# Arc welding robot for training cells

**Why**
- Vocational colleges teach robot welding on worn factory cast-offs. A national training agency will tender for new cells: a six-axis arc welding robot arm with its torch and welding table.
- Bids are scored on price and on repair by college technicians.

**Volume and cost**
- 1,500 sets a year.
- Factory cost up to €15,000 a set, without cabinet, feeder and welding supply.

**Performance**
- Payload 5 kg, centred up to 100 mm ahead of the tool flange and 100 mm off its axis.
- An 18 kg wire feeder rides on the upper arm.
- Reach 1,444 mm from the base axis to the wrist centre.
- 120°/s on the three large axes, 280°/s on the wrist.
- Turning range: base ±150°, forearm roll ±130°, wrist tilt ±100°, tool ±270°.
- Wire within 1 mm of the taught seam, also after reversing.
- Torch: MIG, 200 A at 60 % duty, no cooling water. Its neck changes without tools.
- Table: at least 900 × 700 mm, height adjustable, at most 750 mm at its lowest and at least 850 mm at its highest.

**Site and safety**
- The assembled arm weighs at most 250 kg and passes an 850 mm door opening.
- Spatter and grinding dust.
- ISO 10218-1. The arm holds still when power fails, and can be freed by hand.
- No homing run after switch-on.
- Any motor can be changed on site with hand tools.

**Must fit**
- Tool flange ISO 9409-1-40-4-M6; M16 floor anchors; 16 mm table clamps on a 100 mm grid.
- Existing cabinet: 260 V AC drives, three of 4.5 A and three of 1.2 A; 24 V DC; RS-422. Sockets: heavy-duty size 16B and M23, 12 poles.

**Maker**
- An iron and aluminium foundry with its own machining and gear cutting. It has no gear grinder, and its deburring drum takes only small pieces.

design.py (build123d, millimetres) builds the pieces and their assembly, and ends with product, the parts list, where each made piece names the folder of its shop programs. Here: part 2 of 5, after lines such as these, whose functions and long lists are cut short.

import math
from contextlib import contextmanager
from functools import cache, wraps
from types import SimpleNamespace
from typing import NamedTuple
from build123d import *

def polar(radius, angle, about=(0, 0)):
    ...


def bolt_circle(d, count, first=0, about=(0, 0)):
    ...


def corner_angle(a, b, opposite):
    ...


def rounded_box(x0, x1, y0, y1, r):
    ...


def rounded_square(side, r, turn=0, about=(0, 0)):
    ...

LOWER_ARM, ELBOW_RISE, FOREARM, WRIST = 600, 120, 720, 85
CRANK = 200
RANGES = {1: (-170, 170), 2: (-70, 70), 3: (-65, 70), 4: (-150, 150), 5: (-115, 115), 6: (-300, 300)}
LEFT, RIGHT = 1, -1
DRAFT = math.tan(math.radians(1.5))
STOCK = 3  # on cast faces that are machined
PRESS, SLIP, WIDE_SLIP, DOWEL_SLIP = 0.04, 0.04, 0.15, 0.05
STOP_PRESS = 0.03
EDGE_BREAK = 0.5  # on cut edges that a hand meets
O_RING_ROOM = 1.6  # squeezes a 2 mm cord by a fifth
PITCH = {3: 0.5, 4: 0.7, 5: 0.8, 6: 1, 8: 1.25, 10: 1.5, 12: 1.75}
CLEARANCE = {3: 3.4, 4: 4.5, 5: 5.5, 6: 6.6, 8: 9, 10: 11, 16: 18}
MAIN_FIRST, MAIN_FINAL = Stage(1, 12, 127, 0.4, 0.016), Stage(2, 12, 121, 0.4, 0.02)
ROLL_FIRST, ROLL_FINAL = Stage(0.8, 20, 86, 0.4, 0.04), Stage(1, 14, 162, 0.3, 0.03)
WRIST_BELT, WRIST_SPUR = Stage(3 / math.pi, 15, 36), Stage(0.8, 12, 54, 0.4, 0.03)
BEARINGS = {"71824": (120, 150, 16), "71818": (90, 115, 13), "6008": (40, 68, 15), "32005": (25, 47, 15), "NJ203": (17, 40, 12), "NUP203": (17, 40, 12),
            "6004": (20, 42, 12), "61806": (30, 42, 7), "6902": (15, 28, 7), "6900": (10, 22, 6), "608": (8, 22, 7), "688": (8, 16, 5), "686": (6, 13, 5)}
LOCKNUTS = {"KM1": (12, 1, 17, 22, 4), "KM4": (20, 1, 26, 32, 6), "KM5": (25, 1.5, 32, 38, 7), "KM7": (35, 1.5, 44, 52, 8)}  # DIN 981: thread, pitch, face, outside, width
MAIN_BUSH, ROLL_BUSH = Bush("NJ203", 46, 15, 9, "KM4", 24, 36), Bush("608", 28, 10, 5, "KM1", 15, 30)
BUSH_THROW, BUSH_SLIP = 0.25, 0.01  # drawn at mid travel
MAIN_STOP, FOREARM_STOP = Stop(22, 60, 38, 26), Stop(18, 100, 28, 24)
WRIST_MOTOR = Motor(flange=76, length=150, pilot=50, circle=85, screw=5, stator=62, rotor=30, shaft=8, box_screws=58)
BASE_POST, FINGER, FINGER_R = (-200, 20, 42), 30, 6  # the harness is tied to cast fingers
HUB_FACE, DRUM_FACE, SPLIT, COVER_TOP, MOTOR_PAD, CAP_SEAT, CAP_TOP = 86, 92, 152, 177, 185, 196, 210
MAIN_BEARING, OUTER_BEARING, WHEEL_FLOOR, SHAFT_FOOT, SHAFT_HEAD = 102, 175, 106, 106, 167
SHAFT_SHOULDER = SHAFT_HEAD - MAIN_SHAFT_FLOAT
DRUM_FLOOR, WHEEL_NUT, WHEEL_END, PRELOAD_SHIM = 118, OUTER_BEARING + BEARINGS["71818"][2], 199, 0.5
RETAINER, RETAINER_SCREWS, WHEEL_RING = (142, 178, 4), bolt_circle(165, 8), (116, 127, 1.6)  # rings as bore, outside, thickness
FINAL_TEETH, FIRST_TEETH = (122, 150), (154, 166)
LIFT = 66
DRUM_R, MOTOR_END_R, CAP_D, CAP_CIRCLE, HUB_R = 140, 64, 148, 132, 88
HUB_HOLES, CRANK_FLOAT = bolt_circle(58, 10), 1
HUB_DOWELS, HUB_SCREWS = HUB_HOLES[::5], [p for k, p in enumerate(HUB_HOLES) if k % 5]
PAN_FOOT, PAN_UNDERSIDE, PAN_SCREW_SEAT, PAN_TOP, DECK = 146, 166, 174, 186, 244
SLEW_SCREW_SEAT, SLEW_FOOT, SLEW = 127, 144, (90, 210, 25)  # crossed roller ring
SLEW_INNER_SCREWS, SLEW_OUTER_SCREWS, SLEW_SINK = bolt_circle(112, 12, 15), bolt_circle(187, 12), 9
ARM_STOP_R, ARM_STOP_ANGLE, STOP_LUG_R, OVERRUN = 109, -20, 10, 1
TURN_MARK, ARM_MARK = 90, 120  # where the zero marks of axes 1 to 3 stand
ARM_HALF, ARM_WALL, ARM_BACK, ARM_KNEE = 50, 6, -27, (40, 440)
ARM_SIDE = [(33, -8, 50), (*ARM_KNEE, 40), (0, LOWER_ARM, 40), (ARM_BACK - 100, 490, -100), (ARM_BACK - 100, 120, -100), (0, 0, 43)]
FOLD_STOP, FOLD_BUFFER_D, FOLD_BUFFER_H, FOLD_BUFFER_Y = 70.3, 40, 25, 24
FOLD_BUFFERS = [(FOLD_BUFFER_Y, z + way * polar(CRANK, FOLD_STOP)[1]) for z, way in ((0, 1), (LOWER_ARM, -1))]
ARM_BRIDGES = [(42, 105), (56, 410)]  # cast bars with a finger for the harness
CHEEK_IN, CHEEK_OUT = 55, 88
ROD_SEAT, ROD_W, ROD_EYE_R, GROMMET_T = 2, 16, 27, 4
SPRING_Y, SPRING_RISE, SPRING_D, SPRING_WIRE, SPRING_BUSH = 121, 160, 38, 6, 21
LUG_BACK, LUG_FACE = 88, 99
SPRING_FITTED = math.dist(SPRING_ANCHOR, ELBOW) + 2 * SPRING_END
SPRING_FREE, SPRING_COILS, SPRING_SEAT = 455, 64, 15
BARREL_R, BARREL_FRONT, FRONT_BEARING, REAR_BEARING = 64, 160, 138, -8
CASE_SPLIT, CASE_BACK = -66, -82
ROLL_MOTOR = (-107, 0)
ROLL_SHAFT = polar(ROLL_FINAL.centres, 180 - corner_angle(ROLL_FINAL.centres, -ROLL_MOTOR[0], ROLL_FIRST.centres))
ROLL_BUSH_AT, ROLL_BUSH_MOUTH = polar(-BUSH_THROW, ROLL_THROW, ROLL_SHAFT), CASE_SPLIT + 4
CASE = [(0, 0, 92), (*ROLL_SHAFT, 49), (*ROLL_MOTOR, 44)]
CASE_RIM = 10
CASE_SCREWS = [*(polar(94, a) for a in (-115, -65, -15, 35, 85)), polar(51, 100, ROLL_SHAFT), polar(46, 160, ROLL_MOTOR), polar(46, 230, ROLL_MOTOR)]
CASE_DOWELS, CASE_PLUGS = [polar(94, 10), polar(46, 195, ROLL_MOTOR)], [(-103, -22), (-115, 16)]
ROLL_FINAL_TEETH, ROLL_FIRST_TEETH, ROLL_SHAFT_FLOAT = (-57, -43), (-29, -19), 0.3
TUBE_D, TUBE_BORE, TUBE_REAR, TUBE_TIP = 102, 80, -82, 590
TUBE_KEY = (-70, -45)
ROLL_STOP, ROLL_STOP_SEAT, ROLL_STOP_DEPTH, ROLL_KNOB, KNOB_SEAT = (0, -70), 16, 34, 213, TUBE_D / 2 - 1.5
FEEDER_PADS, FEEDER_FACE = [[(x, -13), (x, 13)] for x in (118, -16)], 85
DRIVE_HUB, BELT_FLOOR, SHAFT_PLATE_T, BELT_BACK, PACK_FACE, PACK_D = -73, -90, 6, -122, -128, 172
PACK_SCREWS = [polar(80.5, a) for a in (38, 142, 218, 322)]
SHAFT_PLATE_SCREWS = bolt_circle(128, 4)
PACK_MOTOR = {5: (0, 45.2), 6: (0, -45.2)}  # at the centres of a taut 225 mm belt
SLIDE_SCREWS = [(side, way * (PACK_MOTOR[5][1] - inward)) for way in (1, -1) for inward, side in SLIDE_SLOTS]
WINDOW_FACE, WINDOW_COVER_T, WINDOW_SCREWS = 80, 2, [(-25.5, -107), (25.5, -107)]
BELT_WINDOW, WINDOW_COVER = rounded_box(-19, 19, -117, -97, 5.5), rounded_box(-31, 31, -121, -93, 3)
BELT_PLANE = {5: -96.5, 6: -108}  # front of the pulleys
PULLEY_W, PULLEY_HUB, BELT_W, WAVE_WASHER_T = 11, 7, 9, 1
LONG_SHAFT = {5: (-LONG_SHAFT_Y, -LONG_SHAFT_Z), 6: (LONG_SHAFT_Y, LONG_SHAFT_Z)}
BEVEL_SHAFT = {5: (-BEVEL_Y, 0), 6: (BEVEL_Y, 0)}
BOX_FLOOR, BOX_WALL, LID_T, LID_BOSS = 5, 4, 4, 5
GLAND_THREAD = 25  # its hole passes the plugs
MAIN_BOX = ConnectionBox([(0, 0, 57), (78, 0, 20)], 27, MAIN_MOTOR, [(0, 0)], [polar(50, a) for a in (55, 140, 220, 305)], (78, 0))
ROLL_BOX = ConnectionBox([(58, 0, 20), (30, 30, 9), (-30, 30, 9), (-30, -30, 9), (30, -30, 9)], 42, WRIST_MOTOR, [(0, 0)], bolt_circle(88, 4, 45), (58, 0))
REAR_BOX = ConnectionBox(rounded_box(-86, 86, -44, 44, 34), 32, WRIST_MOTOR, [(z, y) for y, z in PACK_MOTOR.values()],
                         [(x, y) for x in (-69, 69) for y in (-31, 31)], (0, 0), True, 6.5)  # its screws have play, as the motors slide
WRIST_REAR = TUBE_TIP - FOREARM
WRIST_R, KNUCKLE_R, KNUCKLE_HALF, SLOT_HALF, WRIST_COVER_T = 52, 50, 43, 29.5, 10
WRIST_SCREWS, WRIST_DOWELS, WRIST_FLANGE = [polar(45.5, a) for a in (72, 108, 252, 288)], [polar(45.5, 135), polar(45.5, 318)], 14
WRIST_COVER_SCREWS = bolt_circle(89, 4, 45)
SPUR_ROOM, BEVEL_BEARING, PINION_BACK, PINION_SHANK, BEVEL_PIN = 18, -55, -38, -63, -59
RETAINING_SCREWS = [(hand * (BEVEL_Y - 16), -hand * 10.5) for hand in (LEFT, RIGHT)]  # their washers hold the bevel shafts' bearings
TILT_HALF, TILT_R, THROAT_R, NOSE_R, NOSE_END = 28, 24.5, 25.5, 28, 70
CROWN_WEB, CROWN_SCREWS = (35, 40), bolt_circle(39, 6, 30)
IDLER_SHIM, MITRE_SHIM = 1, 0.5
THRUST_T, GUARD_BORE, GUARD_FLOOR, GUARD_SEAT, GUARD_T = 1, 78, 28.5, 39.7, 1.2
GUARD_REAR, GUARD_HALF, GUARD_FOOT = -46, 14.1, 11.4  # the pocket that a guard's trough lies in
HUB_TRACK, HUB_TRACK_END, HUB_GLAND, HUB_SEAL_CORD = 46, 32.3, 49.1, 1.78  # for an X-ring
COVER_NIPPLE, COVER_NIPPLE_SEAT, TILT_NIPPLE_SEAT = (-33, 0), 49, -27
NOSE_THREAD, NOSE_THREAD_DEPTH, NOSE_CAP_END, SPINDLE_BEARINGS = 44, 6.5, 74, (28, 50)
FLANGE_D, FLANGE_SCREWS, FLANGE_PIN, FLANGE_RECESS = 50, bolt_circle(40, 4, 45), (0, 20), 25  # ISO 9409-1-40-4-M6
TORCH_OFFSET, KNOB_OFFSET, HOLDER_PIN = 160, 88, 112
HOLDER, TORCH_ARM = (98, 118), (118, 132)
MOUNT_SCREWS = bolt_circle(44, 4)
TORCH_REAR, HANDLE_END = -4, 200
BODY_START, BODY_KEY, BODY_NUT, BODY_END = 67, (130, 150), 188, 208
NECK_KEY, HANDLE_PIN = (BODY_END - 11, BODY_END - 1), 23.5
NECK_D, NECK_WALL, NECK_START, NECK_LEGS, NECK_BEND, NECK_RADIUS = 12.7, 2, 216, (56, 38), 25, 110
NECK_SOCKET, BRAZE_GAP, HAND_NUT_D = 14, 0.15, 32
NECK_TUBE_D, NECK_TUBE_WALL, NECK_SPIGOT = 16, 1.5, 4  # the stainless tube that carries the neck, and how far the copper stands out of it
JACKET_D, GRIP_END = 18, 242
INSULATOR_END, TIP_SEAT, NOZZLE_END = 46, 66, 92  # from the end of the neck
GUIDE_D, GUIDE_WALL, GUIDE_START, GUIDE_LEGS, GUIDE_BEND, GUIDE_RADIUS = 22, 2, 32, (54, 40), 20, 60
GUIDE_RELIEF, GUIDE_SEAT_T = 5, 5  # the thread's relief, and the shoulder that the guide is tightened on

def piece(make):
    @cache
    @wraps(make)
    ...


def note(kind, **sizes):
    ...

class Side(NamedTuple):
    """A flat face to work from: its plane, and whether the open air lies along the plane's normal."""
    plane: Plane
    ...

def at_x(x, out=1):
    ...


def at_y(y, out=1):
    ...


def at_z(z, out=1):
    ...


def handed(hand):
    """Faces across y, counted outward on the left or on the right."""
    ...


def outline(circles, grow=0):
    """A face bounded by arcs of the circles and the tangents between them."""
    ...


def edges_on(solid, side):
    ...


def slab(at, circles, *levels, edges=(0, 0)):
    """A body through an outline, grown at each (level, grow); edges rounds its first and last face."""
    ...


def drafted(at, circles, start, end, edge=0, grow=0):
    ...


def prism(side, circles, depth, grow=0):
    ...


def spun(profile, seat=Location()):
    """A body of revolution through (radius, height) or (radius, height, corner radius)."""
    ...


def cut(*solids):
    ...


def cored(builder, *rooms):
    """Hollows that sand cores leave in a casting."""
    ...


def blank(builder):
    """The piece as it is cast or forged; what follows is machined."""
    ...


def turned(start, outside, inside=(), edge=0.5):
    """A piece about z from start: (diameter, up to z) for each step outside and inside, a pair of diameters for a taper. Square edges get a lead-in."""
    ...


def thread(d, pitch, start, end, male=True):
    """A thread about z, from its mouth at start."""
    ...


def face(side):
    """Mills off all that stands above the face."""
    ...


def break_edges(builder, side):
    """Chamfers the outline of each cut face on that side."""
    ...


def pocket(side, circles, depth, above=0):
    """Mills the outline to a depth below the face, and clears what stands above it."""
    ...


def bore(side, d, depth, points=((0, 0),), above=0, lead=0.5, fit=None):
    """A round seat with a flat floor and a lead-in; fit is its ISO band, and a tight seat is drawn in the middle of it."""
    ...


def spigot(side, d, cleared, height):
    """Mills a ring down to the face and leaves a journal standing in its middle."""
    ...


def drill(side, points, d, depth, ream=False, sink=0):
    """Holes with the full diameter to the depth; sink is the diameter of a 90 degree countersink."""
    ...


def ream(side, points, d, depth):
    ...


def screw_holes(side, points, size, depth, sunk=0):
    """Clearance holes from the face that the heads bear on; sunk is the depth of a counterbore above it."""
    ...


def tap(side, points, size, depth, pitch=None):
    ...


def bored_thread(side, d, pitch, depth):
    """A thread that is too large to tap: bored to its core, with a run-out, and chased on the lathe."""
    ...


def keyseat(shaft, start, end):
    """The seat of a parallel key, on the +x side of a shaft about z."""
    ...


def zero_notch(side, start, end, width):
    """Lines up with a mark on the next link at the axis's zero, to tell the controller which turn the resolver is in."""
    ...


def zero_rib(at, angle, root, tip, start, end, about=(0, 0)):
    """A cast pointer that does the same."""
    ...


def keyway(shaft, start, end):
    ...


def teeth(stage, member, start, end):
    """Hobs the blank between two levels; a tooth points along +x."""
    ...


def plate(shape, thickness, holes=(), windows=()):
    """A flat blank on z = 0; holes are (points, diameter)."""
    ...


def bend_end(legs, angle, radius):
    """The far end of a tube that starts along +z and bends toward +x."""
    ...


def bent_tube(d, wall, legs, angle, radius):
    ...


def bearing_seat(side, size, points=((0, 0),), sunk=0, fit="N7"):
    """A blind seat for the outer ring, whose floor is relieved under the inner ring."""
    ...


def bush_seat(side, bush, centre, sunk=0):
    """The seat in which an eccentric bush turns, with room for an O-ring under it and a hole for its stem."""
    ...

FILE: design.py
def connection_box(box):
    with BuildPart() as shell:
        add(drafted(at_z, box.shape, box.depth + 2, -2, 4))
        bosses = [drafted(at_z, [(*p, 6.2)], 0, box.depth + 3) for p in box.lid_screws]
        cored(shell, drafted(at_z, box.shape, box.depth + 2, BOX_FLOOR, 1, -BOX_WALL).cut(*bosses), *(drafted(at_z, [(*p, 23)], BOX_FLOOR + 1, -14) for p in box.motors))
        blank(shell)
        face(at_z(0, -1))
        drill(at_z(0, -1), box.floor_screws, box.floor_hole, BOX_FLOOR + 0.5)
        if not box.gland_in_lid:
            tap(at_z(0, -1), [box.gland], GLAND_THREAD, BOX_FLOOR + 3, 1.5)
        face(at_z(box.depth))
        tap(at_z(box.depth), box.lid_screws, 4, 10)
    return shell.part


@piece
def make_main_motor_box():
    return connection_box(MAIN_BOX)


@piece
def make_main_motor_lid():
    with BuildPart() as lid:
        add(drafted(at_z, MAIN_BOX.shape, -2, LID_T, 1.5))
        add(drafted(at_z, [(0, 0, 22)], LID_T, LID_T + LID_BOSS, 3))
        blank(lid)
        face(at_z(0, -1))
        screw_holes(at_z(0, -1), MAIN_BOX.lid_screws, 4, LID_T)
    return lid.part


@piece
def make_roll_motor_box():
    return connection_box(ROLL_BOX)


@piece
def make_rear_motor_box():
    return connection_box(REAR_BOX)


# ================================================================ Lower arm and linkage
def drive_hub(hand, inner, axis):
    """The flange that bolts to a main wheel, with the two lugs that meet the stop just beyond the axis's range."""
    at = handed(hand)
    add(spun([(0, inner), (HUB_R, inner), (HUB_R - 1, HUB_FACE - 2, 3), (78, HUB_FACE - 2, 3), (76, inner + 12, 4), (47, inner + 12, 4), (45, HUB_FACE + STOCK), (0, HUB_FACE + STOCK)],
             at(0).seat()))
    beyond = OVERRUN + corner_angle(ARM_STOP_R, ARM_STOP_R, MAIN_STOP.buffer / 2 + STOP_LUG_R)
    for way, end in zip((-1, 1), RANGES[axis]):
        angle = ARM_STOP_ANGLE + end + way * beyond
        lug = [(*polar(79, angle), STOP_LUG_R), (*polar(ARM_STOP_R, angle), STOP_LUG_R), (*polar(79, angle + way * 28), 6)]
        add(drafted(at, lug[::way], inner, HUB_FACE - 3, 2).cut(prism(at(HUB_FACE), [(0, 0, 82)], 50)))
    zero_rib(at, ARM_MARK, HUB_R - 3, HUB_R + 5, inner, HUB_FACE - 3)


def hub_face(hand):
    side = handed(hand)(HUB_FACE)
    face(side)
    tap(side, HUB_SCREWS, 10, 22.5)
    ream(side, HUB_DOWELS, 10, 23)


def lower_arm_room():
    """The hollow of the lower arm: open at its foot, and behind its head, for the harness."""
    half, lean = ARM_HALF - ARM_WALL, ARM_HALF * DRAFT
    inside = [(49, 82, 27), (*ARM_KNEE, 34), (12, 540, 22), (-5, 530, 16), (6, 82, 27)]
    room = slab(at_y, inside, (-half, -lean), (0, 0), (half, -lean), edges=(5, 5))
    foot = slab(at_y, [(110, -110, 10), (110, -10, 10), (84, 12, -8), (62, 90, 10), (-6, 90, 10), (-30, 22, -12), (-90, -2, 10), (-90, -110, 10)], (-30, -1), (0, 0), (30, -1))
    head = slab(at_y, [(30, 520, 10), (20, 600, 10), (-20, 680, 10), (-80, 680, 10), (-80, 520, 10)], (-24, -1), (0, 0), (24, -1))
    bridges = [prism(at_y(60), [(x, z, 6.5)], 120) + drafted(at_z, [(x, 0, FINGER_R)], z, z + FINGER, 2) for x, z in ARM_BRIDGES]
    ribs = [prism(at_y(60), rounded_box(ARM_BACK - 10, ARM_BACK + 20, z - 10, z + 10, 4), 120) for _, z in FOLD_BUFFERS]
    return room.fuse(foot, head).cut(*bridges, *ribs)


ARM_REAR = Side(Plane((ARM_BACK, 0, 0), (DRAFT, 1, 0), (1, -DRAFT, 0)), -1)


def rod_boss(centre, fold):
    """The boss of a rod pin, with the flat that lands on its buffer at that fold."""
    flat = Pos(centre[0], 0, centre[1]) * Rot(0, -fold, 0) * Pos(polar(CRANK, fold)[0], 0, 0) * ARM_REAR.seat(depth=-FOLD_BUFFER_H)
    return slab(at_y, [(*centre, 25)], (CHEEK_IN, 0), (ROD_SEAT - STOCK, -3)).split(Plane(flat), Keep.TOP)


@piece
def make_lower_arm():
    lean = ARM_HALF * DRAFT
    with BuildPart() as arm:
        add(slab(at_y, ARM_SIDE, (-ARM_HALF, -lean), (0, 0), (ARM_HALF, -lean), edges=(9, 9)))
        drive_hub(RIGHT, ARM_HALF - 2, 2)
        add(drafted(at_y, [(0, 0, 42)], ARM_HALF - 10, ARM_HALF + 1 + STOCK))
        for hand in (LEFT, RIGHT):
            add(drafted(handed(hand), [(0, LOWER_ARM, 30)], ARM_HALF - 4, ARM_HALF + 1 + STOCK))
        cored(arm, lower_arm_room())
        blank(arm)
        face(at_y(ARM_HALF + 1))
        bearing_seat(at_y(ARM_HALF + 1), "6008", sunk=CRANK_FLOAT, fit="H7")
        hub_face(RIGHT)
        bore(at_y(-ARM_HALF - 1, -1), 66, 0, [(0, LOWER_ARM)], above=STOCK + 1)
        for hand in (LEFT, RIGHT):
            bearing_seat(handed(hand)(ARM_HALF + 1), "32005", [(0, LOWER_ARM)], sunk=1)
        tap(ARM_REAR, FOLD_BUFFERS, 8, 13)
    return arm.part


@piece
def make_crank():
    with BuildPart() as crank:
        add(drafted(at_y, [(0, 0, 62), (-CRANK, 0, 26)], CHEEK_IN, HUB_FACE - 7, 5).cut(prism(at_y(HUB_FACE), [(0, 0, 82)], 50)))
        drive_hub(LEFT, CHEEK_IN, 3)
        add(rod_boss((-CRANK, 0), FOLD_STOP))
        add(drafted(at_y, [(0, 0, 23.5)], CHEEK_IN, ARM_HALF - 13, 2))
        blank(crank)
        hub_face(LEFT)
        face(at_y(ROD_SEAT, -1))
        ream(at_y(ROD_SEAT, -1), [(-CRANK, 0)], 20, 38)
        spigot(at_y(ARM_HALF + 1, -1), BEARINGS["6008"][0], 82, 15)
    return crank.part


@piece
def make_tie_rod():
    half = ROD_W / 2
    eyes = [(0, 0), (0, LOWER_ARM)]
    with BuildPart() as rod:
        shank = [(0, 0, 25), (74, 90, -60), (74, LOWER_ARM - 90, -60), (0, LOWER_ARM, 25), (-74, LOWER_ARM - 90, -60), (-74, 90, -60)]
        add(slab(at_y, shank, (-half + 1, -0.3), (0, 0), (half - 1, -0.3), edges=(3, 3)))
        for eye in eyes:
            add(slab(at_y, [(*eye, ROD_EYE_R)], (-half - STOCK, -0.3), (0, 0), (half + STOCK, -0.3)))
        for hand in (LEFT, RIGHT):  # flutes
            cut(slab(handed(hand), [(0, 60, 6), (0, LOWER_ARM - 60, 6)], (half, 0), (half - 3.5, -2.5)))
        blank(rod)
        for side in (at_y(half), at_y(-half, -1)):
            face(side)
            break_edges(rod, side)
        bore(at_y(-half, -1), BEARINGS["NUP203"][1], 14, eyes, fit="N7")
        bore(at_y(half), 34, 3, eyes, lead=0)
    return rod.part


# ================================================================ Upper arm, drawn about the forearm's axis
ELBOW_AXIS, LEVER_PIN = (0, -ELBOW_RISE), (-CRANK, -ELBOW_RISE)
ROLL_MOTOR_SCREWS = bolt_circle(WRIST_MOTOR.circle, 4, 45, ROLL_MOTOR)[1:]  # the fourth corner lies over a bearing
ROLL_GLAND_R = WRIST_MOTOR.pilot / 2 + 2.7  # for the O-ring round the motor's pilot


@piece
def make_upper_housing():
    with BuildPart() as housing:
        add(spun([(0, -40), (BARREL_R, -40), (BARREL_R, 132), (BARREL_R + 1.5, 135), (BARREL_R + 1.5, BARREL_FRONT + STOCK), (0, BARREL_FRONT + STOCK)], at_x(0).seat()))
        add(drafted(at_x, [(0, 0, 71), (*ROLL_SHAFT, 48), (*ROLL_MOTOR, 43)], -50, -2, 5))
        add(slab(at_x, rounded_square(WRIST_MOTOR.flange + 2, 12, 0, ROLL_MOTOR), (-18, 0), (-1, -0.3), (2, -3.3)))  # with a cast bevel round the motor's face
        add(drafted(at_x, CASE, -60, -33, 5))
        bevel = CASE_SPLIT + 2 * EDGE_BREAK  # cast on, as the lever keeps a chamfer mill from the joint's edge
        add(slab(at_x, CASE, (CASE_SPLIT - STOCK, CASE_RIM - STOCK), (bevel, CASE_RIM), (-52, CASE_RIM - 0.4), edges=(0, 3)))
        add(drafted(at_x, [*((y, ROLL_STOP[1] - 4, 10) for y in (-9, 9)), (0, -50, 26)], BARREL_FRONT + STOCK, BARREL_FRONT - ROLL_STOP_DEPTH - 9, 4))
        zero_rib(at_x, 90, BARREL_R - 3, BARREL_R + 2, BARREL_FRONT + STOCK, 140)
        for hand in (LEFT, RIGHT):
            add(slab(handed(hand), [(*ELBOW_AXIS, 42), (92, -52, 10), (-42, -52, 10)], (CHEEK_IN, 0), (CHEEK_OUT - 4, -1), edges=(0, 5)))
            add(drafted(handed(hand), [(*ELBOW_AXIS, 29)], CHEEK_OUT - 6, CHEEK_OUT + STOCK))
        add(slab(at_x, [(72, -58, 8), (72, -48, 8), (52, -8, 8), (-52, -30, 8), (-58, -58, 8)], (-36, 0), (94, -1), edges=(0, 4)))  # saddle between the cheeks
        add(slab(at_y, [(-10, -ELBOW_RISE - 7, 32), (*LEVER_PIN, 26)], (CHEEK_IN, 0), (CHEEK_OUT - 7, -1), edges=(0, 5)))  # lever for the tie rod
        add(rod_boss(LEVER_PIN, -FOLD_STOP))
        for pad in FEEDER_PADS:
            add(drafted(at_y, [(*p, 12) for p in pad], 50, FEEDER_FACE + 2, 1.5))
        add(drafted(at_y, [(93, -52, 8), (*FEEDER_PADS[0][0], 7)], 20, CHEEK_OUT - 8, 3))  # the left cheek runs up to its pad
        first_stage = drafted(at_x, [(0, 0, 61), (*ROLL_SHAFT, 40), (*ROLL_MOTOR, 34)], -45, -12, 3).cut(*(drafted(at_x, [(*p, 7)], -10, -17, 1.5) for p in ROLL_MOTOR_SCREWS))
        cored(housing, drafted(at_x, CASE, CASE_SPLIT - STOCK, -40, 2, -6), first_stage, drafted(at_x, [(*ROLL_MOTOR, WRIST_MOTOR.pilot / 2 - STOCK)], -14, 4),
              spun([(0, -13), (52, -13), (52, 22), (57, 30), (57, 100), (52, 108), (52, 170), (0, 170)], at_x(0).seat()))
        blank(housing)
        rear, wall, front = at_x(CASE_SPLIT, -1), at_x(-12, -1), at_x(BARREL_FRONT)
        pocket(rear, [(x, y, r + CASE_RIM + 2) for x, y, r in CASE], 0, above=STOCK + 1)
        bearing_seat(wall, "71818", sunk=4, fit="N8")
        bearing_seat(wall, "608", [ROLL_SHAFT], sunk=ROLL_SHAFT_FLOAT, fit="H7")
        bore(wall, WRIST_MOTOR.pilot, 15, [ROLL_MOTOR], lead=0)
        tap(rear, CASE_SCREWS, 5, 16)
        ream(rear, CASE_DOWELS, 4, 9)
        face(front)
        break_edges(housing, front)
        bore(front, 120, 8)
        bearing_seat(front.below(8), "71818", sunk=1, fit="N8")
        ream(front, [ROLL_STOP], ROLL_STOP_SEAT, ROLL_STOP_DEPTH + 1)
        pocket(at_x(0), rounded_box(ROLL_MOTOR[0] - 60, -BARREL_R - 0.5, -40, 50, 16), 0, above=3)
        pocket(at_x(-O_RING_ROOM), [(*ROLL_MOTOR, ROLL_GLAND_R)], 0, above=2)
        tap(at_x(0), ROLL_MOTOR_SCREWS, WRIST_MOTOR.screw, 11.2)
        for hand in (LEFT, RIGHT):
            cheek = handed(hand)(CHEEK_OUT)
            bore(cheek, 62, 0, [ELBOW_AXIS], above=STOCK + 1)
            break_edges(housing, cheek)
            bore(cheek, 32, CHEEK_OUT - CHEEK_IN + 1, [ELBOW_AXIS], lead=0)
            tap(cheek, [ELBOW_AXIS], 35, 19, 1.5)
        for pad in FEEDER_PADS:
            pocket(at_y(FEEDER_FACE), [(*p, 13) for p in pad], 0, above=3)
            tap(at_y(FEEDER_FACE), pad, 8, 16)
            drill(at_y(FEEDER_FACE), pad, 6.8, 2, sink=8 + 2 * EDGE_BREAK)
        break_edges(housing, at_y(FEEDER_FACE))
        bore(at_y(ROD_SEAT, -1), 50, 0, [LEVER_PIN], above=STOCK + 1)
        ream(at_y(ROD_SEAT, -1), [LEVER_PIN], 20, 38)
    return housing.part


@piece
def make_roll_gear_cover():
    with BuildPart() as cover:
        add(drafted(at_x, CASE, CASE_SPLIT + STOCK, CASE_BACK, 4, CASE_RIM))
        cut(drafted(at_x, [(0, 0, 61)], CASE_BACK - 1, CASE_SPLIT + STOCK))
        blank(cover)
        joint = at_x(CASE_SPLIT)
        face(joint)
        bore(joint, 140, 12)
        bore(at_x(CASE_BACK, -1), 128, 5, lead=0)
        bush_seat(joint, ROLL_BUSH, ROLL_BUSH_AT, CASE_SPLIT - ROLL_BUSH_MOUTH)
        bore(at_x(CASE_BACK, -1), ROLL_BUSH.nut_room, ROLL_BUSH_MOUTH - ROLL_BUSH.nut_seat - CASE_BACK, [ROLL_BUSH_AT], lead=0)
        ream(joint, CASE_DOWELS, 4 + DOWEL_SLIP, 9)
        screw_holes(at_x(CASE_SPLIT - 10, -1), CASE_SCREWS, 5, 10, sunk=7)
        bore(at_x(CASE_BACK + 2, -1), 18, 0, CASE_PLUGS, above=3)
        tap(at_x(CASE_BACK + 2, -1), CASE_PLUGS, 10, 18, 1)
    return cover.part


# ================================================================ Wrist castings, drawn about the wrist centre
@piece
def make_wrist_housing():
    with BuildPart() as housing:
        bead = [(WRIST_R + 3, WRIST_REAR - 1), (WRIST_R + 3, WRIST_REAR + 7, 2), (WRIST_R, WRIST_REAR + 10)]
        add(spun([(0, WRIST_REAR - 1), *bead, (WRIST_R, -64, 30), (44, -30), (0, -30)], at_x(0).seat()))
        add(prism(at_y(KNUCKLE_HALF + 1), [(0, 0, KNUCKLE_R)], 2 * KNUCKLE_HALF + 2))
        add(prism(at_y(KNUCKLE_HALF - 2), [(KNUCKLE_R - 0.3, 0, 1.5)], 2 * KNUCKLE_HALF - 4))  # zero mark of axis 5
        cut(prism(at_y(SLOT_HALF), [(70, -70, 3), (70, 70, 3), (-62, 70, 3), (-50, 14.5, -10), (-50, -14.5, -10), (-62, -70, 3)], 2 * SLOT_HALF))  # the tilt body swings here
        for hand in (LEFT, RIGHT):
            cut(prism(handed(hand)(60), [(0, 0, KNUCKLE_R + 1)], 59 - KNUCKLE_HALF))
        cut(prism(at_y(60), [(0, 0, GUARD_BORE / 2 - 1)], 120))
        for y, z in WRIST_SCREWS:
            way = 1 if z > 0 else -1
            cut(prism(at_z(60 * way, way), rounded_box(WRIST_REAR + WRIST_FLANGE, -40, y - 7, y + 7, 1.5), 23))
        blank(housing)
        rear = at_x(WRIST_REAR, -1)
        face(rear)
        bore(rear, 47, SPUR_ROOM, list(BEVEL_SHAFT.values()), lead=0)
        bore(rear, 42, SPUR_ROOM, lead=0)
        bore(rear, 18, SPUR_ROOM, list(LONG_SHAFT.values()), lead=0)
        bearing_seat(rear.below(SPUR_ROOM), "686", list(LONG_SHAFT.values()))
        _, ring, width = BEARINGS["6902"]
        bore(rear.below(SPUR_ROOM), ring, BEVEL_BEARING + width - WRIST_REAR - SPUR_ROOM, list(BEVEL_SHAFT.values()), lead=0.3, fit="H7")
        drill(rear.below(SPUR_ROOM), list(BEVEL_SHAFT.values()), 24, 76)
        tap(rear.below(SPUR_ROOM), RETAINING_SCREWS, 5, 12)
        screw_holes(rear, WRIST_SCREWS, 6, WRIST_FLANGE)
        ream(rear, WRIST_DOWELS, 4 + DOWEL_SLIP, 9)
        for hand in (LEFT, RIGHT):
            side = handed(hand)(KNUCKLE_HALF)
            bore(side, 2 * KNUCKLE_R + 2, 0, above=2)
            bore(side, 80, KNUCKLE_HALF - GUARD_SEAT)
            bore(handed(hand)(GUARD_SEAT), GUARD_BORE, GUARD_SEAT - 12, lead=0.3)
            pocket(side, rounded_box(GUARD_REAR, -20, -GUARD_HALF, GUARD_HALF, 6.5), KNUCKLE_HALF - GUARD_FOOT)
            tap(side, WRIST_COVER_SCREWS, 4, 10)
            pocket(handed(hand)(WRIST_R), rounded_box(WRIST_REAR + 23, -70, -9, 9, 5.5), 7)
    return housing.part


@piece
def make_tilt_body():
    with BuildPart() as body:
        add(prism(at_y(TILT_HALF + 1), [(0, 0, TILT_R)], 2 * TILT_HALF + 2))
        add(spun([(0, 0), (TILT_R - 0.5, 0), (THROAT_R, 26), (THROAT_R, 42), (NOSE_R - 0.3, 48), (NOSE_R - 0.3, NOSE_END + 1), (0, NOSE_END + 1)], at_x(0).seat()))
        add(prism(at_x(TILT_NIPPLE_SEAT, -1), [(0, 0, 6)], 5))
        add(prism(at_x(NOSE_END - 2), [(NOSE_R - 0.7, 0, 1.2)], 10))  # zero mark of axes 5 and 6
        cut(prism(at_y(TILT_HALF + 1), [(0, 0, 19.5)], TILT_HALF + 20), prism(at_x(NOSE_END + 1), [(0, 0, 18.5)], NOSE_END + 1))
        blank(body)
        left, right, nose = at_y(TILT_HALF), at_y(-TILT_HALF, -1), at_x(NOSE_END)
        face(right)
        bore(right, 22, 10, fit="H7")
        tap(right, CROWN_SCREWS, 4, 10)
        bore(left, 2 * TILT_R + 4, 0, above=2)
        bore(left, 42, 7, fit="N7")
        bore(left, 40, TILT_HALF + 20, lead=0)
        face(nose)
        bored_thread(nose, NOSE_THREAD, 1, NOSE_THREAD_DEPTH)
        bore(at_x(SPINDLE_BEARINGS[1] + 12), 42, SPINDLE_BEARINGS[1] + 12 - SPINDLE_BEARINGS[0], lead=0.3, fit="N7")  # the nose cap clamps both outer rings
        bore(nose, 39, NOSE_END - 8, lead=0)
        tap(at_x(TILT_NIPPLE_SEAT, -1), [(0, 0)], 6, 9.5)
    return body.part


# ================================================================ Gears and shafts of axes 1, 2 and 3
def wheel_web(inner, outer_hub):
    """Forged hollows on both sides of a main wheel's web."""
    low, high = FINAL_TEETH
    hollows = [[(inner, low - 3), (inner + 2, low + 9, 3), (107, low + 9, 3), (109, low - 3)],
               [(109, high + 3), (107, high - 9, 3), (outer_hub + 2, high - 9, 3), (outer_hub, high + 3)]]
    cut(*map(spun, hollows))
    note("web", hollows=hollows)


@piece
def make_arm_wheel():
    with BuildPart() as wheel:
        turned(HUB_FACE, [(120, MAIN_BEARING - WHEEL_RING[2]), (WHEEL_RING[0], MAIN_BEARING), (120, DRUM_FLOOR), (128, FINAL_TEETH[0]), (MAIN_FINAL.wheel_d, FINAL_TEETH[1]),
                          (97, OUTER_BEARING - PRELOAD_SHIM), (90, WHEEL_NUT - 1), (88.4, WHEEL_NUT + 1), (90, WHEEL_END)],
               [(0, WHEEL_FLOOR), (77, WHEEL_END - 10), (80, WHEEL_END)])
        thread(90, 1, WHEEL_END, WHEEL_NUT + 1)
        wheel_web(68, 59)
        ream(at_z(HUB_FACE, -1), HUB_DOWELS, 10.02, WHEEL_FLOOR - HUB_FACE + 1)
        screw_holes(at_z(HUB_FACE, -1), HUB_SCREWS, 10, WHEEL_FLOOR - HUB_FACE)
        teeth(MAIN_FINAL, "wheel", *FINAL_TEETH)
    return wheel.part


@piece
def make_turn_wheel():
    seat, top = SLEW_FOOT + SLEW[2] - LIFT, DECK - 1 - LIFT
    with BuildPart() as wheel:
        turned(SLEW_FOOT - 6 - LIFT, [(SLEW[0] - 0.01, seat), (130, FINAL_TEETH[0]), (MAIN_FINAL.wheel_d, FINAL_TEETH[1]), (70, top)], [(58, top)], edge=1)
        wheel_web(75, 46)
        tap(at_z(seat, -1), SLEW_INNER_SCREWS, 8, 16)
        teeth(MAIN_FINAL, "wheel", *FINAL_TEETH)
    return wheel.part


MAIN_KEY = (FIRST_TEETH[0], FIRST_TEETH[1])
PINION_SEAT = FIRST_TEETH[1] + 2  # the end of the motor's shaft
PINION_PIN = PINION_SEAT + 6


@piece
def make_intermediate_shaft():
    low, high = FINAL_TEETH[0] - 1, FINAL_TEETH[1] + 1
    with BuildPart() as shaft:
        turned(SHAFT_FOOT, [(17, SHAFT_FOOT + 12), (20.03, low), (MAIN_FINAL.pinion_d, high), (20.03, SHAFT_SHOULDER), (17, SHAFT_SHOULDER + 12)])
        keyseat(20, *MAIN_KEY)
        teeth(MAIN_FINAL, "pinion", low, high)
    return shaft.part

def eccentric_bush(bush):
    _, pitch, _, _, nut = LOCKNUTS[bush.nut]
    relief, end = bush.length + 2.5, bush.nut_seat + nut + 1
    with BuildPart() as cup:
        turned(0, [(bush.d - BUSH_SLIP, bush.length), (bush.stem - 1.6, relief), (bush.stem, end)])
        thread(bush.stem, pitch, end, relief)
        bearing_seat(at_z(0, -1), bush.bearing, [(BUSH_THROW, 0)])
        pocket(at_z(end), [(x, 0, 1) for x in (-bush.stem / 4, bush.stem / 2 + 1)], 2)  # for a screwdriver; it runs out on the thin side
    return cup.part


@piece
def make_eccentric_bush():
    return eccentric_bush(MAIN_BUSH)


@piece
def make_roll_eccentric_bush():
    return eccentric_bush(ROLL_BUSH)


@piece
def make_bearing_retainer():
    with BuildPart() as ring:
        plate(outline([(0, 0, RETAINER[1] / 2)]), RETAINER[2], [([(0, 0)], RETAINER[0]), (RETAINER_SCREWS, CLEARANCE[5])])
    return ring.part


@piece
def make_wheel_nut():
    end = WHEEL_END - 1
    with BuildPart() as nut:
        turned(WHEEL_NUT, [(97, WHEEL_NUT + 1), (106, end)], [(90, end)])
        thread(90, 1, end, WHEEL_NUT, male=False)
        drill(at_z(end), bolt_circle(98, 4), 4, 5)
    return nut.part


@piece
def make_first_wheel():
    start = FINAL_TEETH[1] + 1
    with BuildPart() as wheel:
        turned(start, [(40, FIRST_TEETH[0]), (MAIN_FIRST.wheel_d, FIRST_TEETH[1])], [(20, FIRST_TEETH[1])])
        drill(at_z(FIRST_TEETH[1]), bolt_circle(80, 6, 30), 24, 13)
        keyway(20, start, FIRST_TEETH[1])
        teeth(MAIN_FIRST, "wheel", *FIRST_TEETH)
    return wheel.part


@piece
def make_motor_pinion():
    low, high = FIRST_TEETH[0] - 1, PINION_SEAT
    with BuildPart() as pinion:
        turned(low, [(MAIN_FIRST.pinion_d, high), (10.02, high + 20)], edge=0.3)
        drill(at_x(5.01), [(0, PINION_PIN)], 3, 11)
        teeth(MAIN_FIRST, "pinion", low, high)
    return pinion.part


@piece
def make_bearing_cap():
    with BuildPart() as cap:
        turned(CAP_SEAT - 5, [(115 - WIDE_SLIP, CAP_SEAT), (CAP_D, CAP_TOP - 3), ((CAP_D, CAP_D - 6), CAP_TOP)], [(109, CAP_TOP - 7), (0, CAP_TOP)])
        screw_holes(at_z(CAP_TOP), bolt_circle(CAP_CIRCLE, 3), 6, CAP_TOP - CAP_SEAT)
    return cap.part


# ================================================================ Pins of the linkage and the springs
ROD_Y = ROD_SEAT - GROMMET_T - ROD_W / 2
ROD_SLEEVE_END = 2 * GROMMET_T + ROD_W + 3
EYE_BACK, EYE_FRONT = SPRING_Y - 6.1, SPRING_Y + 4  # the seat of a spring's bush
STUD_THREAD = (EYE_FRONT + 18.5, EYE_FRONT + 2.3)
SPRING_STUD = [(SPRING_SEAT - SLIP, EYE_FRONT), (7.7, STUD_THREAD[1]), (10, STUD_THREAD[0])]
SEALING_DISC_T = 0.3


@piece
def make_rod_pin():
    with BuildPart() as pin:
        turned(-35, [(20 + PRESS, 0), (24, GROMMET_T + 2), (17, GROMMET_T + 13.5)])
        tap(at_z(GROMMET_T + 13.5), [(0, 0)], 8, 18)
    return pin.part


@piece
def make_rod_sleeve():
    with BuildPart() as sleeve:
        turned(GROMMET_T + 14, [(24, ROD_SLEEVE_END - 3), (46, ROD_SLEEVE_END)], [(8.5, ROD_SLEEVE_END)])
    return sleeve.part


@piece
def make_rod_grommet():
    with BuildPart() as grommet:
        turned(0, [((46, 44), GROMMET_T - 0.1)], [((23.2, 23.5), GROMMET_T - 0.1)], edge=0)
    return grommet.part


def stop_buffer(stop):
    with BuildPart() as sleeve:  # 90 Shore A
        turned(0, [((stop.buffer, stop.buffer - 1), stop.buffer_length)], [((stop.pin - 0.8, stop.pin - 0.3), stop.buffer_length)], edge=0)
    return sleeve.part


@piece
def make_stop_pin():
    with BuildPart() as pin:
        turned(0, [(MAIN_STOP.pin + STOP_PRESS, MAIN_STOP.length)], edge=1)
    return pin.part


@piece
def make_stop_buffer():
    return stop_buffer(MAIN_STOP)


@piece
def make_roll_stop_pin():
    with BuildPart() as pin:
        turned(0, [(ROLL_STOP_SEAT + STOP_PRESS, ROLL_STOP_DEPTH), (FOREARM_STOP.pin, FOREARM_STOP.length)])
    return pin.part


@piece
def make_roll_stop_buffer():
    return stop_buffer(FOREARM_STOP)


@piece
def make_stop_knob():
    with BuildPart() as knob:
        turned(0, [(22, 20), ((22, 18), 22)], [(CLEARANCE[8], 14), (14, 22)])
    return knob.part


@piece
def make_elbow_spindle():
    with BuildPart() as spindle:
        turned(ARM_HALF - 15, [(25 - 0.02, ARM_HALF + SEALING_DISC_T), (32 - SLIP, 72), (35, 97), (27, 104), (23, EYE_BACK), *SPRING_STUD])
        thread(35, 1.5, 97, 72)
        thread(10, PITCH[10], *STUD_THREAD)
        drill(at_x(13.5), [(0, 100.5)], 4, 28)  # for a tommy bar, to set the preload
    return spindle.part


@piece
def make_spring_pin():
    with BuildPart() as pin:
        turned(LUG_BACK + 1.5, [(16 - SLIP, LUG_FACE), (23, EYE_BACK), *SPRING_STUD])
        thread(10, PITCH[10], *STUD_THREAD)
        tap(at_z(LUG_BACK + 1.5, -1), [(0, 0)], 8, 15)  # a screw from behind the lug draws the collar home
    return pin.part


@piece
def make_balancing_spring():
    mean = SPRING_D - SPRING_WIRE
    start = mean - SPRING_WIRE / 2
    with BuildPart() as spring:
        turned(start, [(SPRING_D, SPRING_FITTED - start)], [(mean - SPRING_WIRE, SPRING_FITTED - start)], edge=0)
        with Locations((0, 0, mean / 2), (0, 0, SPRING_FITTED - mean / 2)):  # loops for end fittings
            Torus(mean / 2, SPRING_WIRE / 2, rotation=(90, 0, 0))
        add(Solid.make_cylinder(SPRING_D, SPRING_FITTED), mode=Mode.INTERSECT)
    return spring.part


# ================================================================ Forearm and the drives of axes 4, 5 and 6: z is the upper arm's x
@piece
def make_forearm_tube():
    with BuildPart() as tube:
        turned(TUBE_REAR, [(90, DRIVE_HUB - 1.5), (88.4, DRIVE_HUB + 0.5), (90 - 0.02, FRONT_BEARING + 13), (100, BARREL_FRONT + 3), (TUBE_D, TUBE_TIP)], [(TUBE_BORE, TUBE_TIP)])
        thread(90, 1, TUBE_REAR, DRIVE_HUB - 1.5)
        keyseat(90, *TUBE_KEY)
        bore(at_y(KNOB_SEAT), 26, 0, [(0, ROLL_KNOB)], above=2)
        tap(at_y(KNOB_SEAT), [(0, ROLL_KNOB)], 8, 13)
        zero_notch(at_y(TUBE_D / 2), BARREL_FRONT + 7, BARREL_FRONT + 19, 3)
        tap(at_z(TUBE_TIP), WRIST_SCREWS, 6, 14)
        ream(at_z(TUBE_TIP), WRIST_DOWELS, 4, 10)
    return tube.part


@piece
def make_tube_spacer():
    with BuildPart() as spacer:
        turned(ROLL_FINAL_TEETH[1], [(98, REAR_BEARING)], [(90.1, REAR_BEARING)])
    return spacer.part


@piece
def make_roll_wheel():
    with BuildPart() as wheel:
        turned(ROLL_FINAL_TEETH[0], [(ROLL_FINAL.wheel_d, ROLL_FINAL_TEETH[1])], [(90, ROLL_FINAL_TEETH[1])])
        drill(at_z(ROLL_FINAL_TEETH[1]), bolt_circle(125, 12, 15), 18, 15)
        keyway(90, *ROLL_FINAL_TEETH)
        teeth(ROLL_FINAL, "wheel", *ROLL_FINAL_TEETH)
    return wheel.part


@piece
def make_tube_nut():
    with BuildPart() as nut:
        turned(TUBE_REAR, [(108.7, DRIVE_HUB - 2.7), (105.8, DRIVE_HUB)], [(90, DRIVE_HUB)])  # the step squeezes an O-ring against the oil in the keyway
        thread(90, 1, TUBE_REAR, DRIVE_HUB, male=False)
        drill(at_z(TUBE_REAR, -1), bolt_circle(98, 4), 4, 5)
    return nut.part


@piece
def make_roll_shaft():
    low, high = ROLL_FINAL_TEETH[0] - 1, ROLL_FINAL_TEETH[1] + 1
    with BuildPart() as shaft:
        turned(ROLL_BUSH_MOUTH - 7, [(7.99, ROLL_BUSH_MOUTH), (12, low), (ROLL_FINAL.pinion_d, high), (12, ROLL_FIRST_TEETH[0] - 3), (10.02, -12), (8, -5)], edge=0.3)
        keyseat(10, *ROLL_FIRST_TEETH)
        teeth(ROLL_FINAL, "pinion", low, high)
    return shaft.part


@piece
def make_roll_first_wheel():
    low, high = ROLL_FIRST_TEETH
    with BuildPart() as wheel:
        turned(low - 3, [(22, low), (ROLL_FIRST.wheel_d, high)], [(10, high)], edge=0.3)
        keyway(10, low - 3, high)
        teeth(ROLL_FIRST, "wheel", low, high)
    return wheel.part


@piece
def make_roll_pinion():
    low, high = ROLL_FIRST_TEETH[0] - 1, ROLL_FIRST_TEETH[1] + 2
    with BuildPart() as pinion:
        turned(low, [(ROLL_FIRST.pinion_d, high)], [(WRIST_MOTOR.shaft - 0.01, high)], edge=0.3)
        keyway(8, low, high)
        teeth(ROLL_FIRST, "pinion", low, high)
    return pinion.part


@piece
def make_belt_housing():
    with BuildPart() as housing:
        turned(BELT_BACK, [(PACK_D, CASE_BACK - 2), (120, ROLL_FINAL_TEETH[0])], [(150, BELT_FLOOR), (109, DRIVE_HUB), (90.1, ROLL_FINAL_TEETH[0])], edge=1)
        tap(at_z(BELT_BACK, -1), PACK_SCREWS, 5, 12)
        for hand in (LEFT, RIGHT):  # windows, to guide the belts on and to measure their tension
            flat = at_x(hand * WINDOW_FACE, hand)
            face(flat)
            pocket(flat, BELT_WINDOW, 9)
            tap(flat, WINDOW_SCREWS, 4, 7.2)
        tap(at_z(BELT_FLOOR, -1), SHAFT_PLATE_SCREWS, 4, 7.5)
        keyway(90, DRIVE_HUB, ROLL_FINAL_TEETH[0])
    return housing.part


@piece
def make_shaft_plate():
    with BuildPart() as disc:
        turned(BELT_FLOOR - SHAFT_PLATE_T, [(150 - WIDE_SLIP, BELT_FLOOR)])
        bore(at_z(BELT_FLOOR), BEARINGS["688"][1], 5, list(LONG_SHAFT.values()), lead=0.3, fit="H7")
        drill(at_z(BELT_FLOOR), list(LONG_SHAFT.values()), 11, SHAFT_PLATE_T + 0.5)
        screw_holes(at_z(BELT_FLOOR), SHAFT_PLATE_SCREWS, 4, SHAFT_PLATE_T)
    return disc.part


@piece
def make_motor_plate():
    back = at_z(PACK_FACE, -1)
    with BuildPart() as disc:
        turned(PACK_FACE, [(PACK_D, BELT_BACK), (150 - WIDE_SLIP, BELT_BACK + 2)])
        drill(back, list(PACK_MOTOR.values()), 24, 9)
        tap(back, SLIDE_SCREWS, 5, 10)
        screw_holes(back, PACK_SCREWS, 5, BELT_BACK - PACK_FACE)
    return disc.part


PULLEY_KEY, LONG_SHAFT_COLLAR = (PACK_FACE + 11, PACK_FACE + 29), BELT_FLOOR + WAVE_WASHER_T
SPUR_TEETH = (WRIST_REAR + 5, WRIST_REAR + 13)


@piece
def make_long_shaft():
    with BuildPart() as shaft:
        turned(BELT_PLANE[6] - PULLEY_W, [(8, LONG_SHAFT_COLLAR), (10, LONG_SHAFT_COLLAR + 4), (12, TUBE_TIP - 12), (8, TUBE_TIP + 3), (WRIST_SPUR.pinion_d, TUBE_TIP + 15),
                                             (8, TUBE_TIP + SPUR_ROOM), (5.99, TUBE_TIP + SPUR_ROOM + 5)], edge=0.3)
        keyseat(8, *PULLEY_KEY)
        teeth(WRIST_SPUR, "pinion", TUBE_TIP + 3, TUBE_TIP + 15)
    return shaft.part


# ================================================================ Wrist: levels from the wrist centre
@piece
def make_bevel_shaft():
    floor = WRIST_REAR + SPUR_ROOM
    with BuildPart() as shaft:
        turned(SPUR_TEETH[0] - 2, [(12.02, floor), (15, floor + 7), (18, BEVEL_BEARING), (15, PINION_BACK)], [(0, PINION_SHANK - 2), (10, PINION_BACK)], edge=0.3)
        keyseat(12, *SPUR_TEETH)
        drill(at_x(9), [(0, BEVEL_PIN)], 3, 19)
    return shaft.part


@piece
def make_wrist_spur_wheel():
    end = WRIST_REAR + SPUR_ROOM
    with BuildPart() as wheel:
        turned(SPUR_TEETH[0], [(WRIST_SPUR.wheel_d, SPUR_TEETH[1]), (19, end)], [(12, end)], edge=0.3)
        keyway(12, SPUR_TEETH[0], end)
        teeth(WRIST_SPUR, "wheel", *SPUR_TEETH)
    return wheel.part


WRIST_SIDE = KNUCKLE_HALF + WRIST_COVER_T
AXLE_SEAT = WRIST_SIDE - 5


@piece
def make_wrist_cover():
    with BuildPart() as cover:
        turned(CROWN_WEB[1] + THRUST_T, [(80 - 2 * SLIP, KNUCKLE_HALF), (2 * KNUCKLE_R, KNUCKLE_HALF + 3), ((2 * KNUCKLE_R, 96), KNUCKLE_HALF + 5), ((78, 56), WRIST_SIDE)],
               [(10, AXLE_SEAT), (26, WRIST_SIDE)])
        drill(at_z(KNUCKLE_HALF + 5), WRIST_COVER_SCREWS, CLEARANCE[4], 5.5)
        bore(at_z(COVER_NIPPLE_SEAT), 11, 0, [COVER_NIPPLE], above=WRIST_SIDE - COVER_NIPPLE_SEAT)
        tap(at_z(COVER_NIPPLE_SEAT), [COVER_NIPPLE], 6, 10)
    return cover.part


def off_the_throat(solid, gap):
    """Less the two corners that the tilt body's throat reaches at the ends of its swing."""
    for end in RANGES[5]:
        solid = solid.split(Plane(Rot(0, 0, end) * Rot(-math.copysign(52, end), 0, 0) * Pos(0, 0, THROAT_R + gap)), Keep.TOP)
    return solid


def guard_channel():
    """The room round a bevel pinion. Its sides lean 3 degrees, as the mould shuts off on them."""
    floor, front = GUARD_FOOT + 0.1 + GUARD_T, -TILT_R - 0.3 - GUARD_T
    levels = ((CROWN_WEB[1] + 2, 0), (floor, 1.6))
    room = Solid.make_loft([at_z(z).plane * outline(rounded_box(-52 + lean, front - lean / 3, lean - 12.8, 12.8 - lean, 5)).outer_wire() for z, lean in levels], ruled=True)
    ends = slab(at_z, rounded_box(-56, GUARD_REAR + 4.5, -19, 19, 3), *((z, -lean) for z, lean in levels))  # the trough's walls stop before they run out thin
    return off_the_throat(room.fillet(1, edges_on(room, at_z(floor))), 0.7 + GUARD_T) + ends


@piece
def make_gear_guard():
    """Closes a cheek's bevel gears and keeps their grease in. It is bedded in the housing on flange sealant, and carries the ring that seals the hub."""
    r, low, top, root = GUARD_BORE / 2 - 0.1, GUARD_FLOOR + GUARD_T, GUARD_SEAT + GUARD_T, GUARD_T / 2
    ledge, gland, collar = HUB_TRACK / 2 + 0.3, HUB_GLAND / 2, HUB_TRACK_END - 0.4
    with BuildPart() as guard:
        trough = slab(at_z, rounded_box(GUARD_REAR, -TILT_R - 0.2, -GUARD_HALF, GUARD_HALF, 6.5), (top, -0.1), (GUARD_FOOT + 0.1, -0.65))
        add(off_the_throat(trough, 0.7))
        add(spun([(ledge + 0.05, GUARD_FLOOR), (r - 0.15, GUARD_FLOOR, root + GUARD_T), (r, top), (ledge, top), (ledge, low)]))
        fillet([e for e in guard.edges(Select.NEW) if e.center().Z < GUARD_SEAT], root)
        add(spun([(r - 0.5, GUARD_SEAT - 1), (r - 0.06, GUARD_SEAT - 1), (r - 0.04, GUARD_SEAT, root), (r + 0.9, GUARD_SEAT), (r + 0.9, top), (r - 0.5, top)]))
        cut(spun([(0, low), (gland, low, root / 2), (gland + 0.04, collar), (gland + GUARD_T - 0.05, collar), (gland + GUARD_T, low, root / 2),
                  (r - GUARD_T - 0.05, low, root), (r - GUARD_T + 0.1, top), (0, top)]))
        cut(guard_channel())
        split(bisect_by=Plane.YZ.offset(r + 0.1), keep=Keep.BOTTOM)  # a flat for the gate's scar
    return guard.part


@piece
def make_wrist_axle():
    with BuildPart() as axle:
        turned(-AXLE_SEAT, [(10, AXLE_SEAT)])
        for hand in (LEFT, RIGHT):
            tap(at_z(hand * AXLE_SEAT, hand), [(0, 0)], 5, 11)
    return axle.part


@piece
def make_tilt_hub():
    with BuildPart() as hub:
        turned(TILT_HALF - 5, [(22 - SLIP, TILT_HALF), (HUB_TRACK, HUB_TRACK_END), (50, CROWN_WEB[0]), (28 - 0.02, CROWN_WEB[1])], [(17, CROWN_WEB[1] - 6), (22 - 0.01, CROWN_WEB[1])])
        screw_holes(at_z(CROWN_WEB[0]), CROWN_SCREWS, 4, CROWN_WEB[0] - TILT_HALF)
    return hub.part


IDLER_KEY, SPINDLE_KEY = (14.5, 26.5), (14.5, 22.5)


@piece
def make_idler_sleeve():
    with BuildPart() as sleeve:
        turned(12.5, [(19.02, TILT_HALF + IDLER_SHIM), (HUB_TRACK, HUB_TRACK_END), (50, CROWN_WEB[0]), (28 - 0.02, CROWN_WEB[1])], [(11, 19.9), (14, CROWN_WEB[1])], edge=0.3)
        tap(at_z(CROWN_WEB[0]), CROWN_SCREWS, 4, 7.5)
        keyseat(19, *IDLER_KEY)
    return sleeve.part


@piece
def make_tool_flange():
    with BuildPart() as flange:
        turned(13, [(12.02, SPINDLE_BEARINGS[0] + 0.5), (20, SPINDLE_BEARINGS[1] + 12), (25, WRIST - 10), (FLANGE_D, WRIST)], [(0, WRIST - 5), (FLANGE_RECESS, WRIST)])
        tap(at_z(13, -1), [(0, 0)], 5, 10)
        tap(at_z(WRIST), FLANGE_SCREWS, 6, 12)
        ream(at_z(WRIST), [FLANGE_PIN], 6, 11)
        keyseat(12, *SPINDLE_KEY)
        zero_notch(at_x(FLANGE_D / 2), WRIST - 8, WRIST - 2, 2)
    return flange.part


@piece
def make_spindle_spacer():
    with BuildPart() as spacer:  # between the outer rings
        turned(SPINDLE_BEARINGS[0] + 12, [(41.9, SPINDLE_BEARINGS[1])], [(36, SPINDLE_BEARINGS[1])])
    return spacer.part


@piece
def make_inner_spacer():
    with BuildPart() as spacer:  # between the inner rings, and paired with the outer spacer for a light preload
        turned(SPINDLE_BEARINGS[0] + 12, [(25, SPINDLE_BEARINGS[1])], [(20.1, SPINDLE_BEARINGS[1])], edge=0.3)
    return spacer.part


@piece
def make_nose_cap():
    """Screws into the nose and clamps the outer rings; its collar stays clear of the nose."""
    start, collar = NOSE_END - NOSE_THREAD_DEPTH + 0.3, NOSE_END + 0.3
    with BuildPart() as cap:
        turned(SPINDLE_BEARINGS[1] + 12, [(41.5, start), (NOSE_THREAD, collar - 1.6), (NOSE_THREAD - 1.6, collar), (55, NOSE_CAP_END)], [(29, NOSE_CAP_END - 4), (32, NOSE_CAP_END)], edge=0.3)
        thread(NOSE_THREAD, 1, start, collar - 1.6)
        for angle in range(45, 360, 90):  # for a hook spanner
            pocket(at_z(NOSE_CAP_END), [(*polar(r, angle), 2) for r in (27, 30)], 2.5)
    return cap.part


# ================================================================ Torch: z along the flange's axis, y toward the torch
@piece
def make_torch_mount():
    with BuildPart() as mount:
        turned(WRIST - 4, [(FLANGE_RECESS - SLIP, WRIST), (60, TORCH_ARM[0])], [(0, WRIST + 10), (20, TORCH_ARM[0])], edge=1)
        screw_holes(at_z(WRIST + 12), FLANGE_SCREWS, 6, 12, sunk=TORCH_ARM[0] - WRIST - 12)
        tap(at_z(TORCH_ARM[0]), MOUNT_SCREWS, 5, 14)
        ream(at_z(WRIST, -1), [FLANGE_PIN], 6 + DOWEL_SLIP, 9)
    return mount.part


@piece
def make_torch_arm():
    thickness = TORCH_ARM[1] - TORCH_ARM[0]
    with BuildPart() as arm:
        plate(outline([(0, 0, 30), (0, HOLDER_PIN - 3, 15)]), thickness)
        screw_holes(at_z(thickness - 6), MOUNT_SCREWS, 5, thickness - 6, sunk=6)
        tap(at_z(thickness), [(0, KNOB_OFFSET)], 8, thickness + 3)
        ream(at_z(thickness), [(0, HOLDER_PIN)], 6, thickness + 1)
    return arm.part


@piece
def make_torch_holder():
    thickness = HOLDER[1] - HOLDER[0]
    with BuildPart() as holder:
        plate(outline([(0, KNOB_OFFSET, 17), (0, TORCH_OFFSET, 31)]), thickness)
        bore(at_z(thickness), 34, thickness + 0.5, [(0, TORCH_OFFSET)])
        screw_holes(at_z(thickness), [(0, KNOB_OFFSET)], 8, thickness)
        ream(at_z(thickness), [(0, HOLDER_PIN)], 6.02, 10)
        ream(at_z(thickness), [(0, TORCH_OFFSET - HANDLE_PIN)], 4, 8)
    return holder.part


@piece
def make_holder_knob():
    with BuildPart() as knob:
        turned(58, [(26, HOLDER[0]), (8.6, HOLDER[1] - 4), (6, HOLDER[1] - 1), (8, TORCH_ARM[1] - 0.5)], edge=1)
        thread(8, PITCH[8], TORCH_ARM[1] - 0.5, HOLDER[1] - 1)
    return knob.part


@piece
def make_torch_body():
    with BuildPart() as body:
        turned(BODY_START, [(25, BODY_END)], [(10, BODY_END - 15), (16, BODY_END)])
        thread(25, 1.5, BODY_START, HOLDER[1] + 2)
        thread(25, 1.5, BODY_END, BODY_NUT - 3)
        tap(at_z(BODY_START, -1), [(0, 0)], 12, 16, 1)  # for the hose pack's nipple, which comes through guide and rear housing and is tightened before they go on
        keyseat(25, *BODY_KEY)
        pocket(at_x(25 / 2), [(0, NECK_KEY[0] + 2, 2.5), (0, BODY_END + 1, 2.5)], 5.5)  # an open slot for the neck's key, outside the gas seal
    return body.part


@piece
def make_torch_rear_housing():
    end = HOLDER[1] - 0.5
    with BuildPart() as housing:
        turned(TORCH_REAR, [(30, 4), ((32, 42), 70), (42, HOLDER[0]), (34 - WIDE_SLIP, end - 1), ((34 - WIDE_SLIP, 33), end)],
               [((GUIDE_D + 1, GUIDE_D), TORCH_REAR + 0.5), (GUIDE_D, GUIDE_START - GUIDE_RELIEF), (GUIDE_D + 0.5, GUIDE_START),
                (GUIDE_D - 2 * GUIDE_WALL, GUIDE_START + GUIDE_SEAT_T), (23.5, BODY_START - 5), (25, end - 0.5), ((25, 26), end)], edge=0)
        thread(GUIDE_D, 1.5, TORCH_REAR, GUIDE_START - GUIDE_RELIEF / 2, male=False)
        thread(25, 1.5, end, BODY_START - 2.5, male=False)
    return housing.part


@piece
def make_torch_handle():
    with BuildPart() as handle:
        turned(HOLDER[1], [(60, 140), (57, 143), (60, 148), (57, 151), (60, 156), (57, 159), (60, 164), ((60, 48), 190), (48, HANDLE_END)], [(25.2, BODY_NUT - 1.5), (40, HANDLE_END)], edge=1)
        keyway(25, HOLDER[1], BODY_NUT)
        drill(at_z(HOLDER[1], -1), [(HANDLE_PIN, 0)], 4.1, 8)
    return handle.part


@piece
def make_hand_nut():
    with BuildPart() as nut:
        turned(HANDLE_END + 0.5, [(HAND_NUT_D + 0.1, BODY_END + 8)], [(25, BODY_END + 5), (20.2, BODY_END + 8)], edge=0.3)
        thread(25, 1.5, HANDLE_END + 0.5, BODY_END + 2.5, male=False)
        note("knurl", d=HAND_NUT_D + 0.1, start=HANDLE_END + 2, end=BODY_END + 6)
    return nut.part


@piece
def make_hand_nut_grip():
    """Insulates the hand nut and the neck's sleeve."""
    with BuildPart() as grip:
        turned(HANDLE_END + 0.5, [(46, BODY_END + 11), ((30, 24), GRIP_END)], [(HAND_NUT_D, BODY_END + 8), (20.4, GRIP_END)], edge=1)
    return grip.part


@piece
def make_neck_sleeve():
    end = NECK_START + NECK_SOCKET
    with BuildPart() as sleeve:
        turned(BODY_END - 13.8, [(16 - SLIP, BODY_END), (23.2, BODY_END + 5), (20, end)],
               [(7, NECK_START - NECK_SPIGOT), (NECK_D + BRAZE_GAP, NECK_START), (NECK_TUBE_D + BRAZE_GAP, end)], edge=0.2)
        keyseat(16, *NECK_KEY)
    return sleeve.part


@piece
def make_swan_neck():
    legs = NECK_LEGS[0] + NECK_SPIGOT, NECK_LEGS[1]
    end = Side(Plane(bend_end(legs, NECK_BEND, NECK_RADIUS)))
    with BuildPart() as neck:
        bent_tube(NECK_D, NECK_WALL, legs, NECK_BEND, NECK_RADIUS)
        cut(prism(end, [(0, 0, 5)], 15))
        note("tap", side=end, points=[(0, 0)], d=10, pitch=1, depth=15)
    return neck.part


@piece
def make_neck_tube():
    with BuildPart() as tube:
        bent_tube(NECK_TUBE_D, NECK_TUBE_WALL, NECK_LEGS, NECK_BEND, NECK_RADIUS)
    return tube.part


@piece
def make_gas_diffuser():
    with BuildPart() as diffuser:
        turned(-12, [(10, -2), (8.4, 0), (JACKET_D, 4), (10.4, 6.5), (12, INSULATOR_END), (10, TIP_SEAT)], [((7.6, 5), -10.7), (5, TIP_SEAT)])  # the funnel leads the liner in
        thread(10, 1, -12, -2)
        thread(12, 1, INSULATOR_END, 6.5)
        tap(at_z(TIP_SEAT), [(0, 0)], 6, 10)
        drill(at_x(5), [(0, INSULATOR_END + 5)], 2.5, 11)
    return diffuser.part
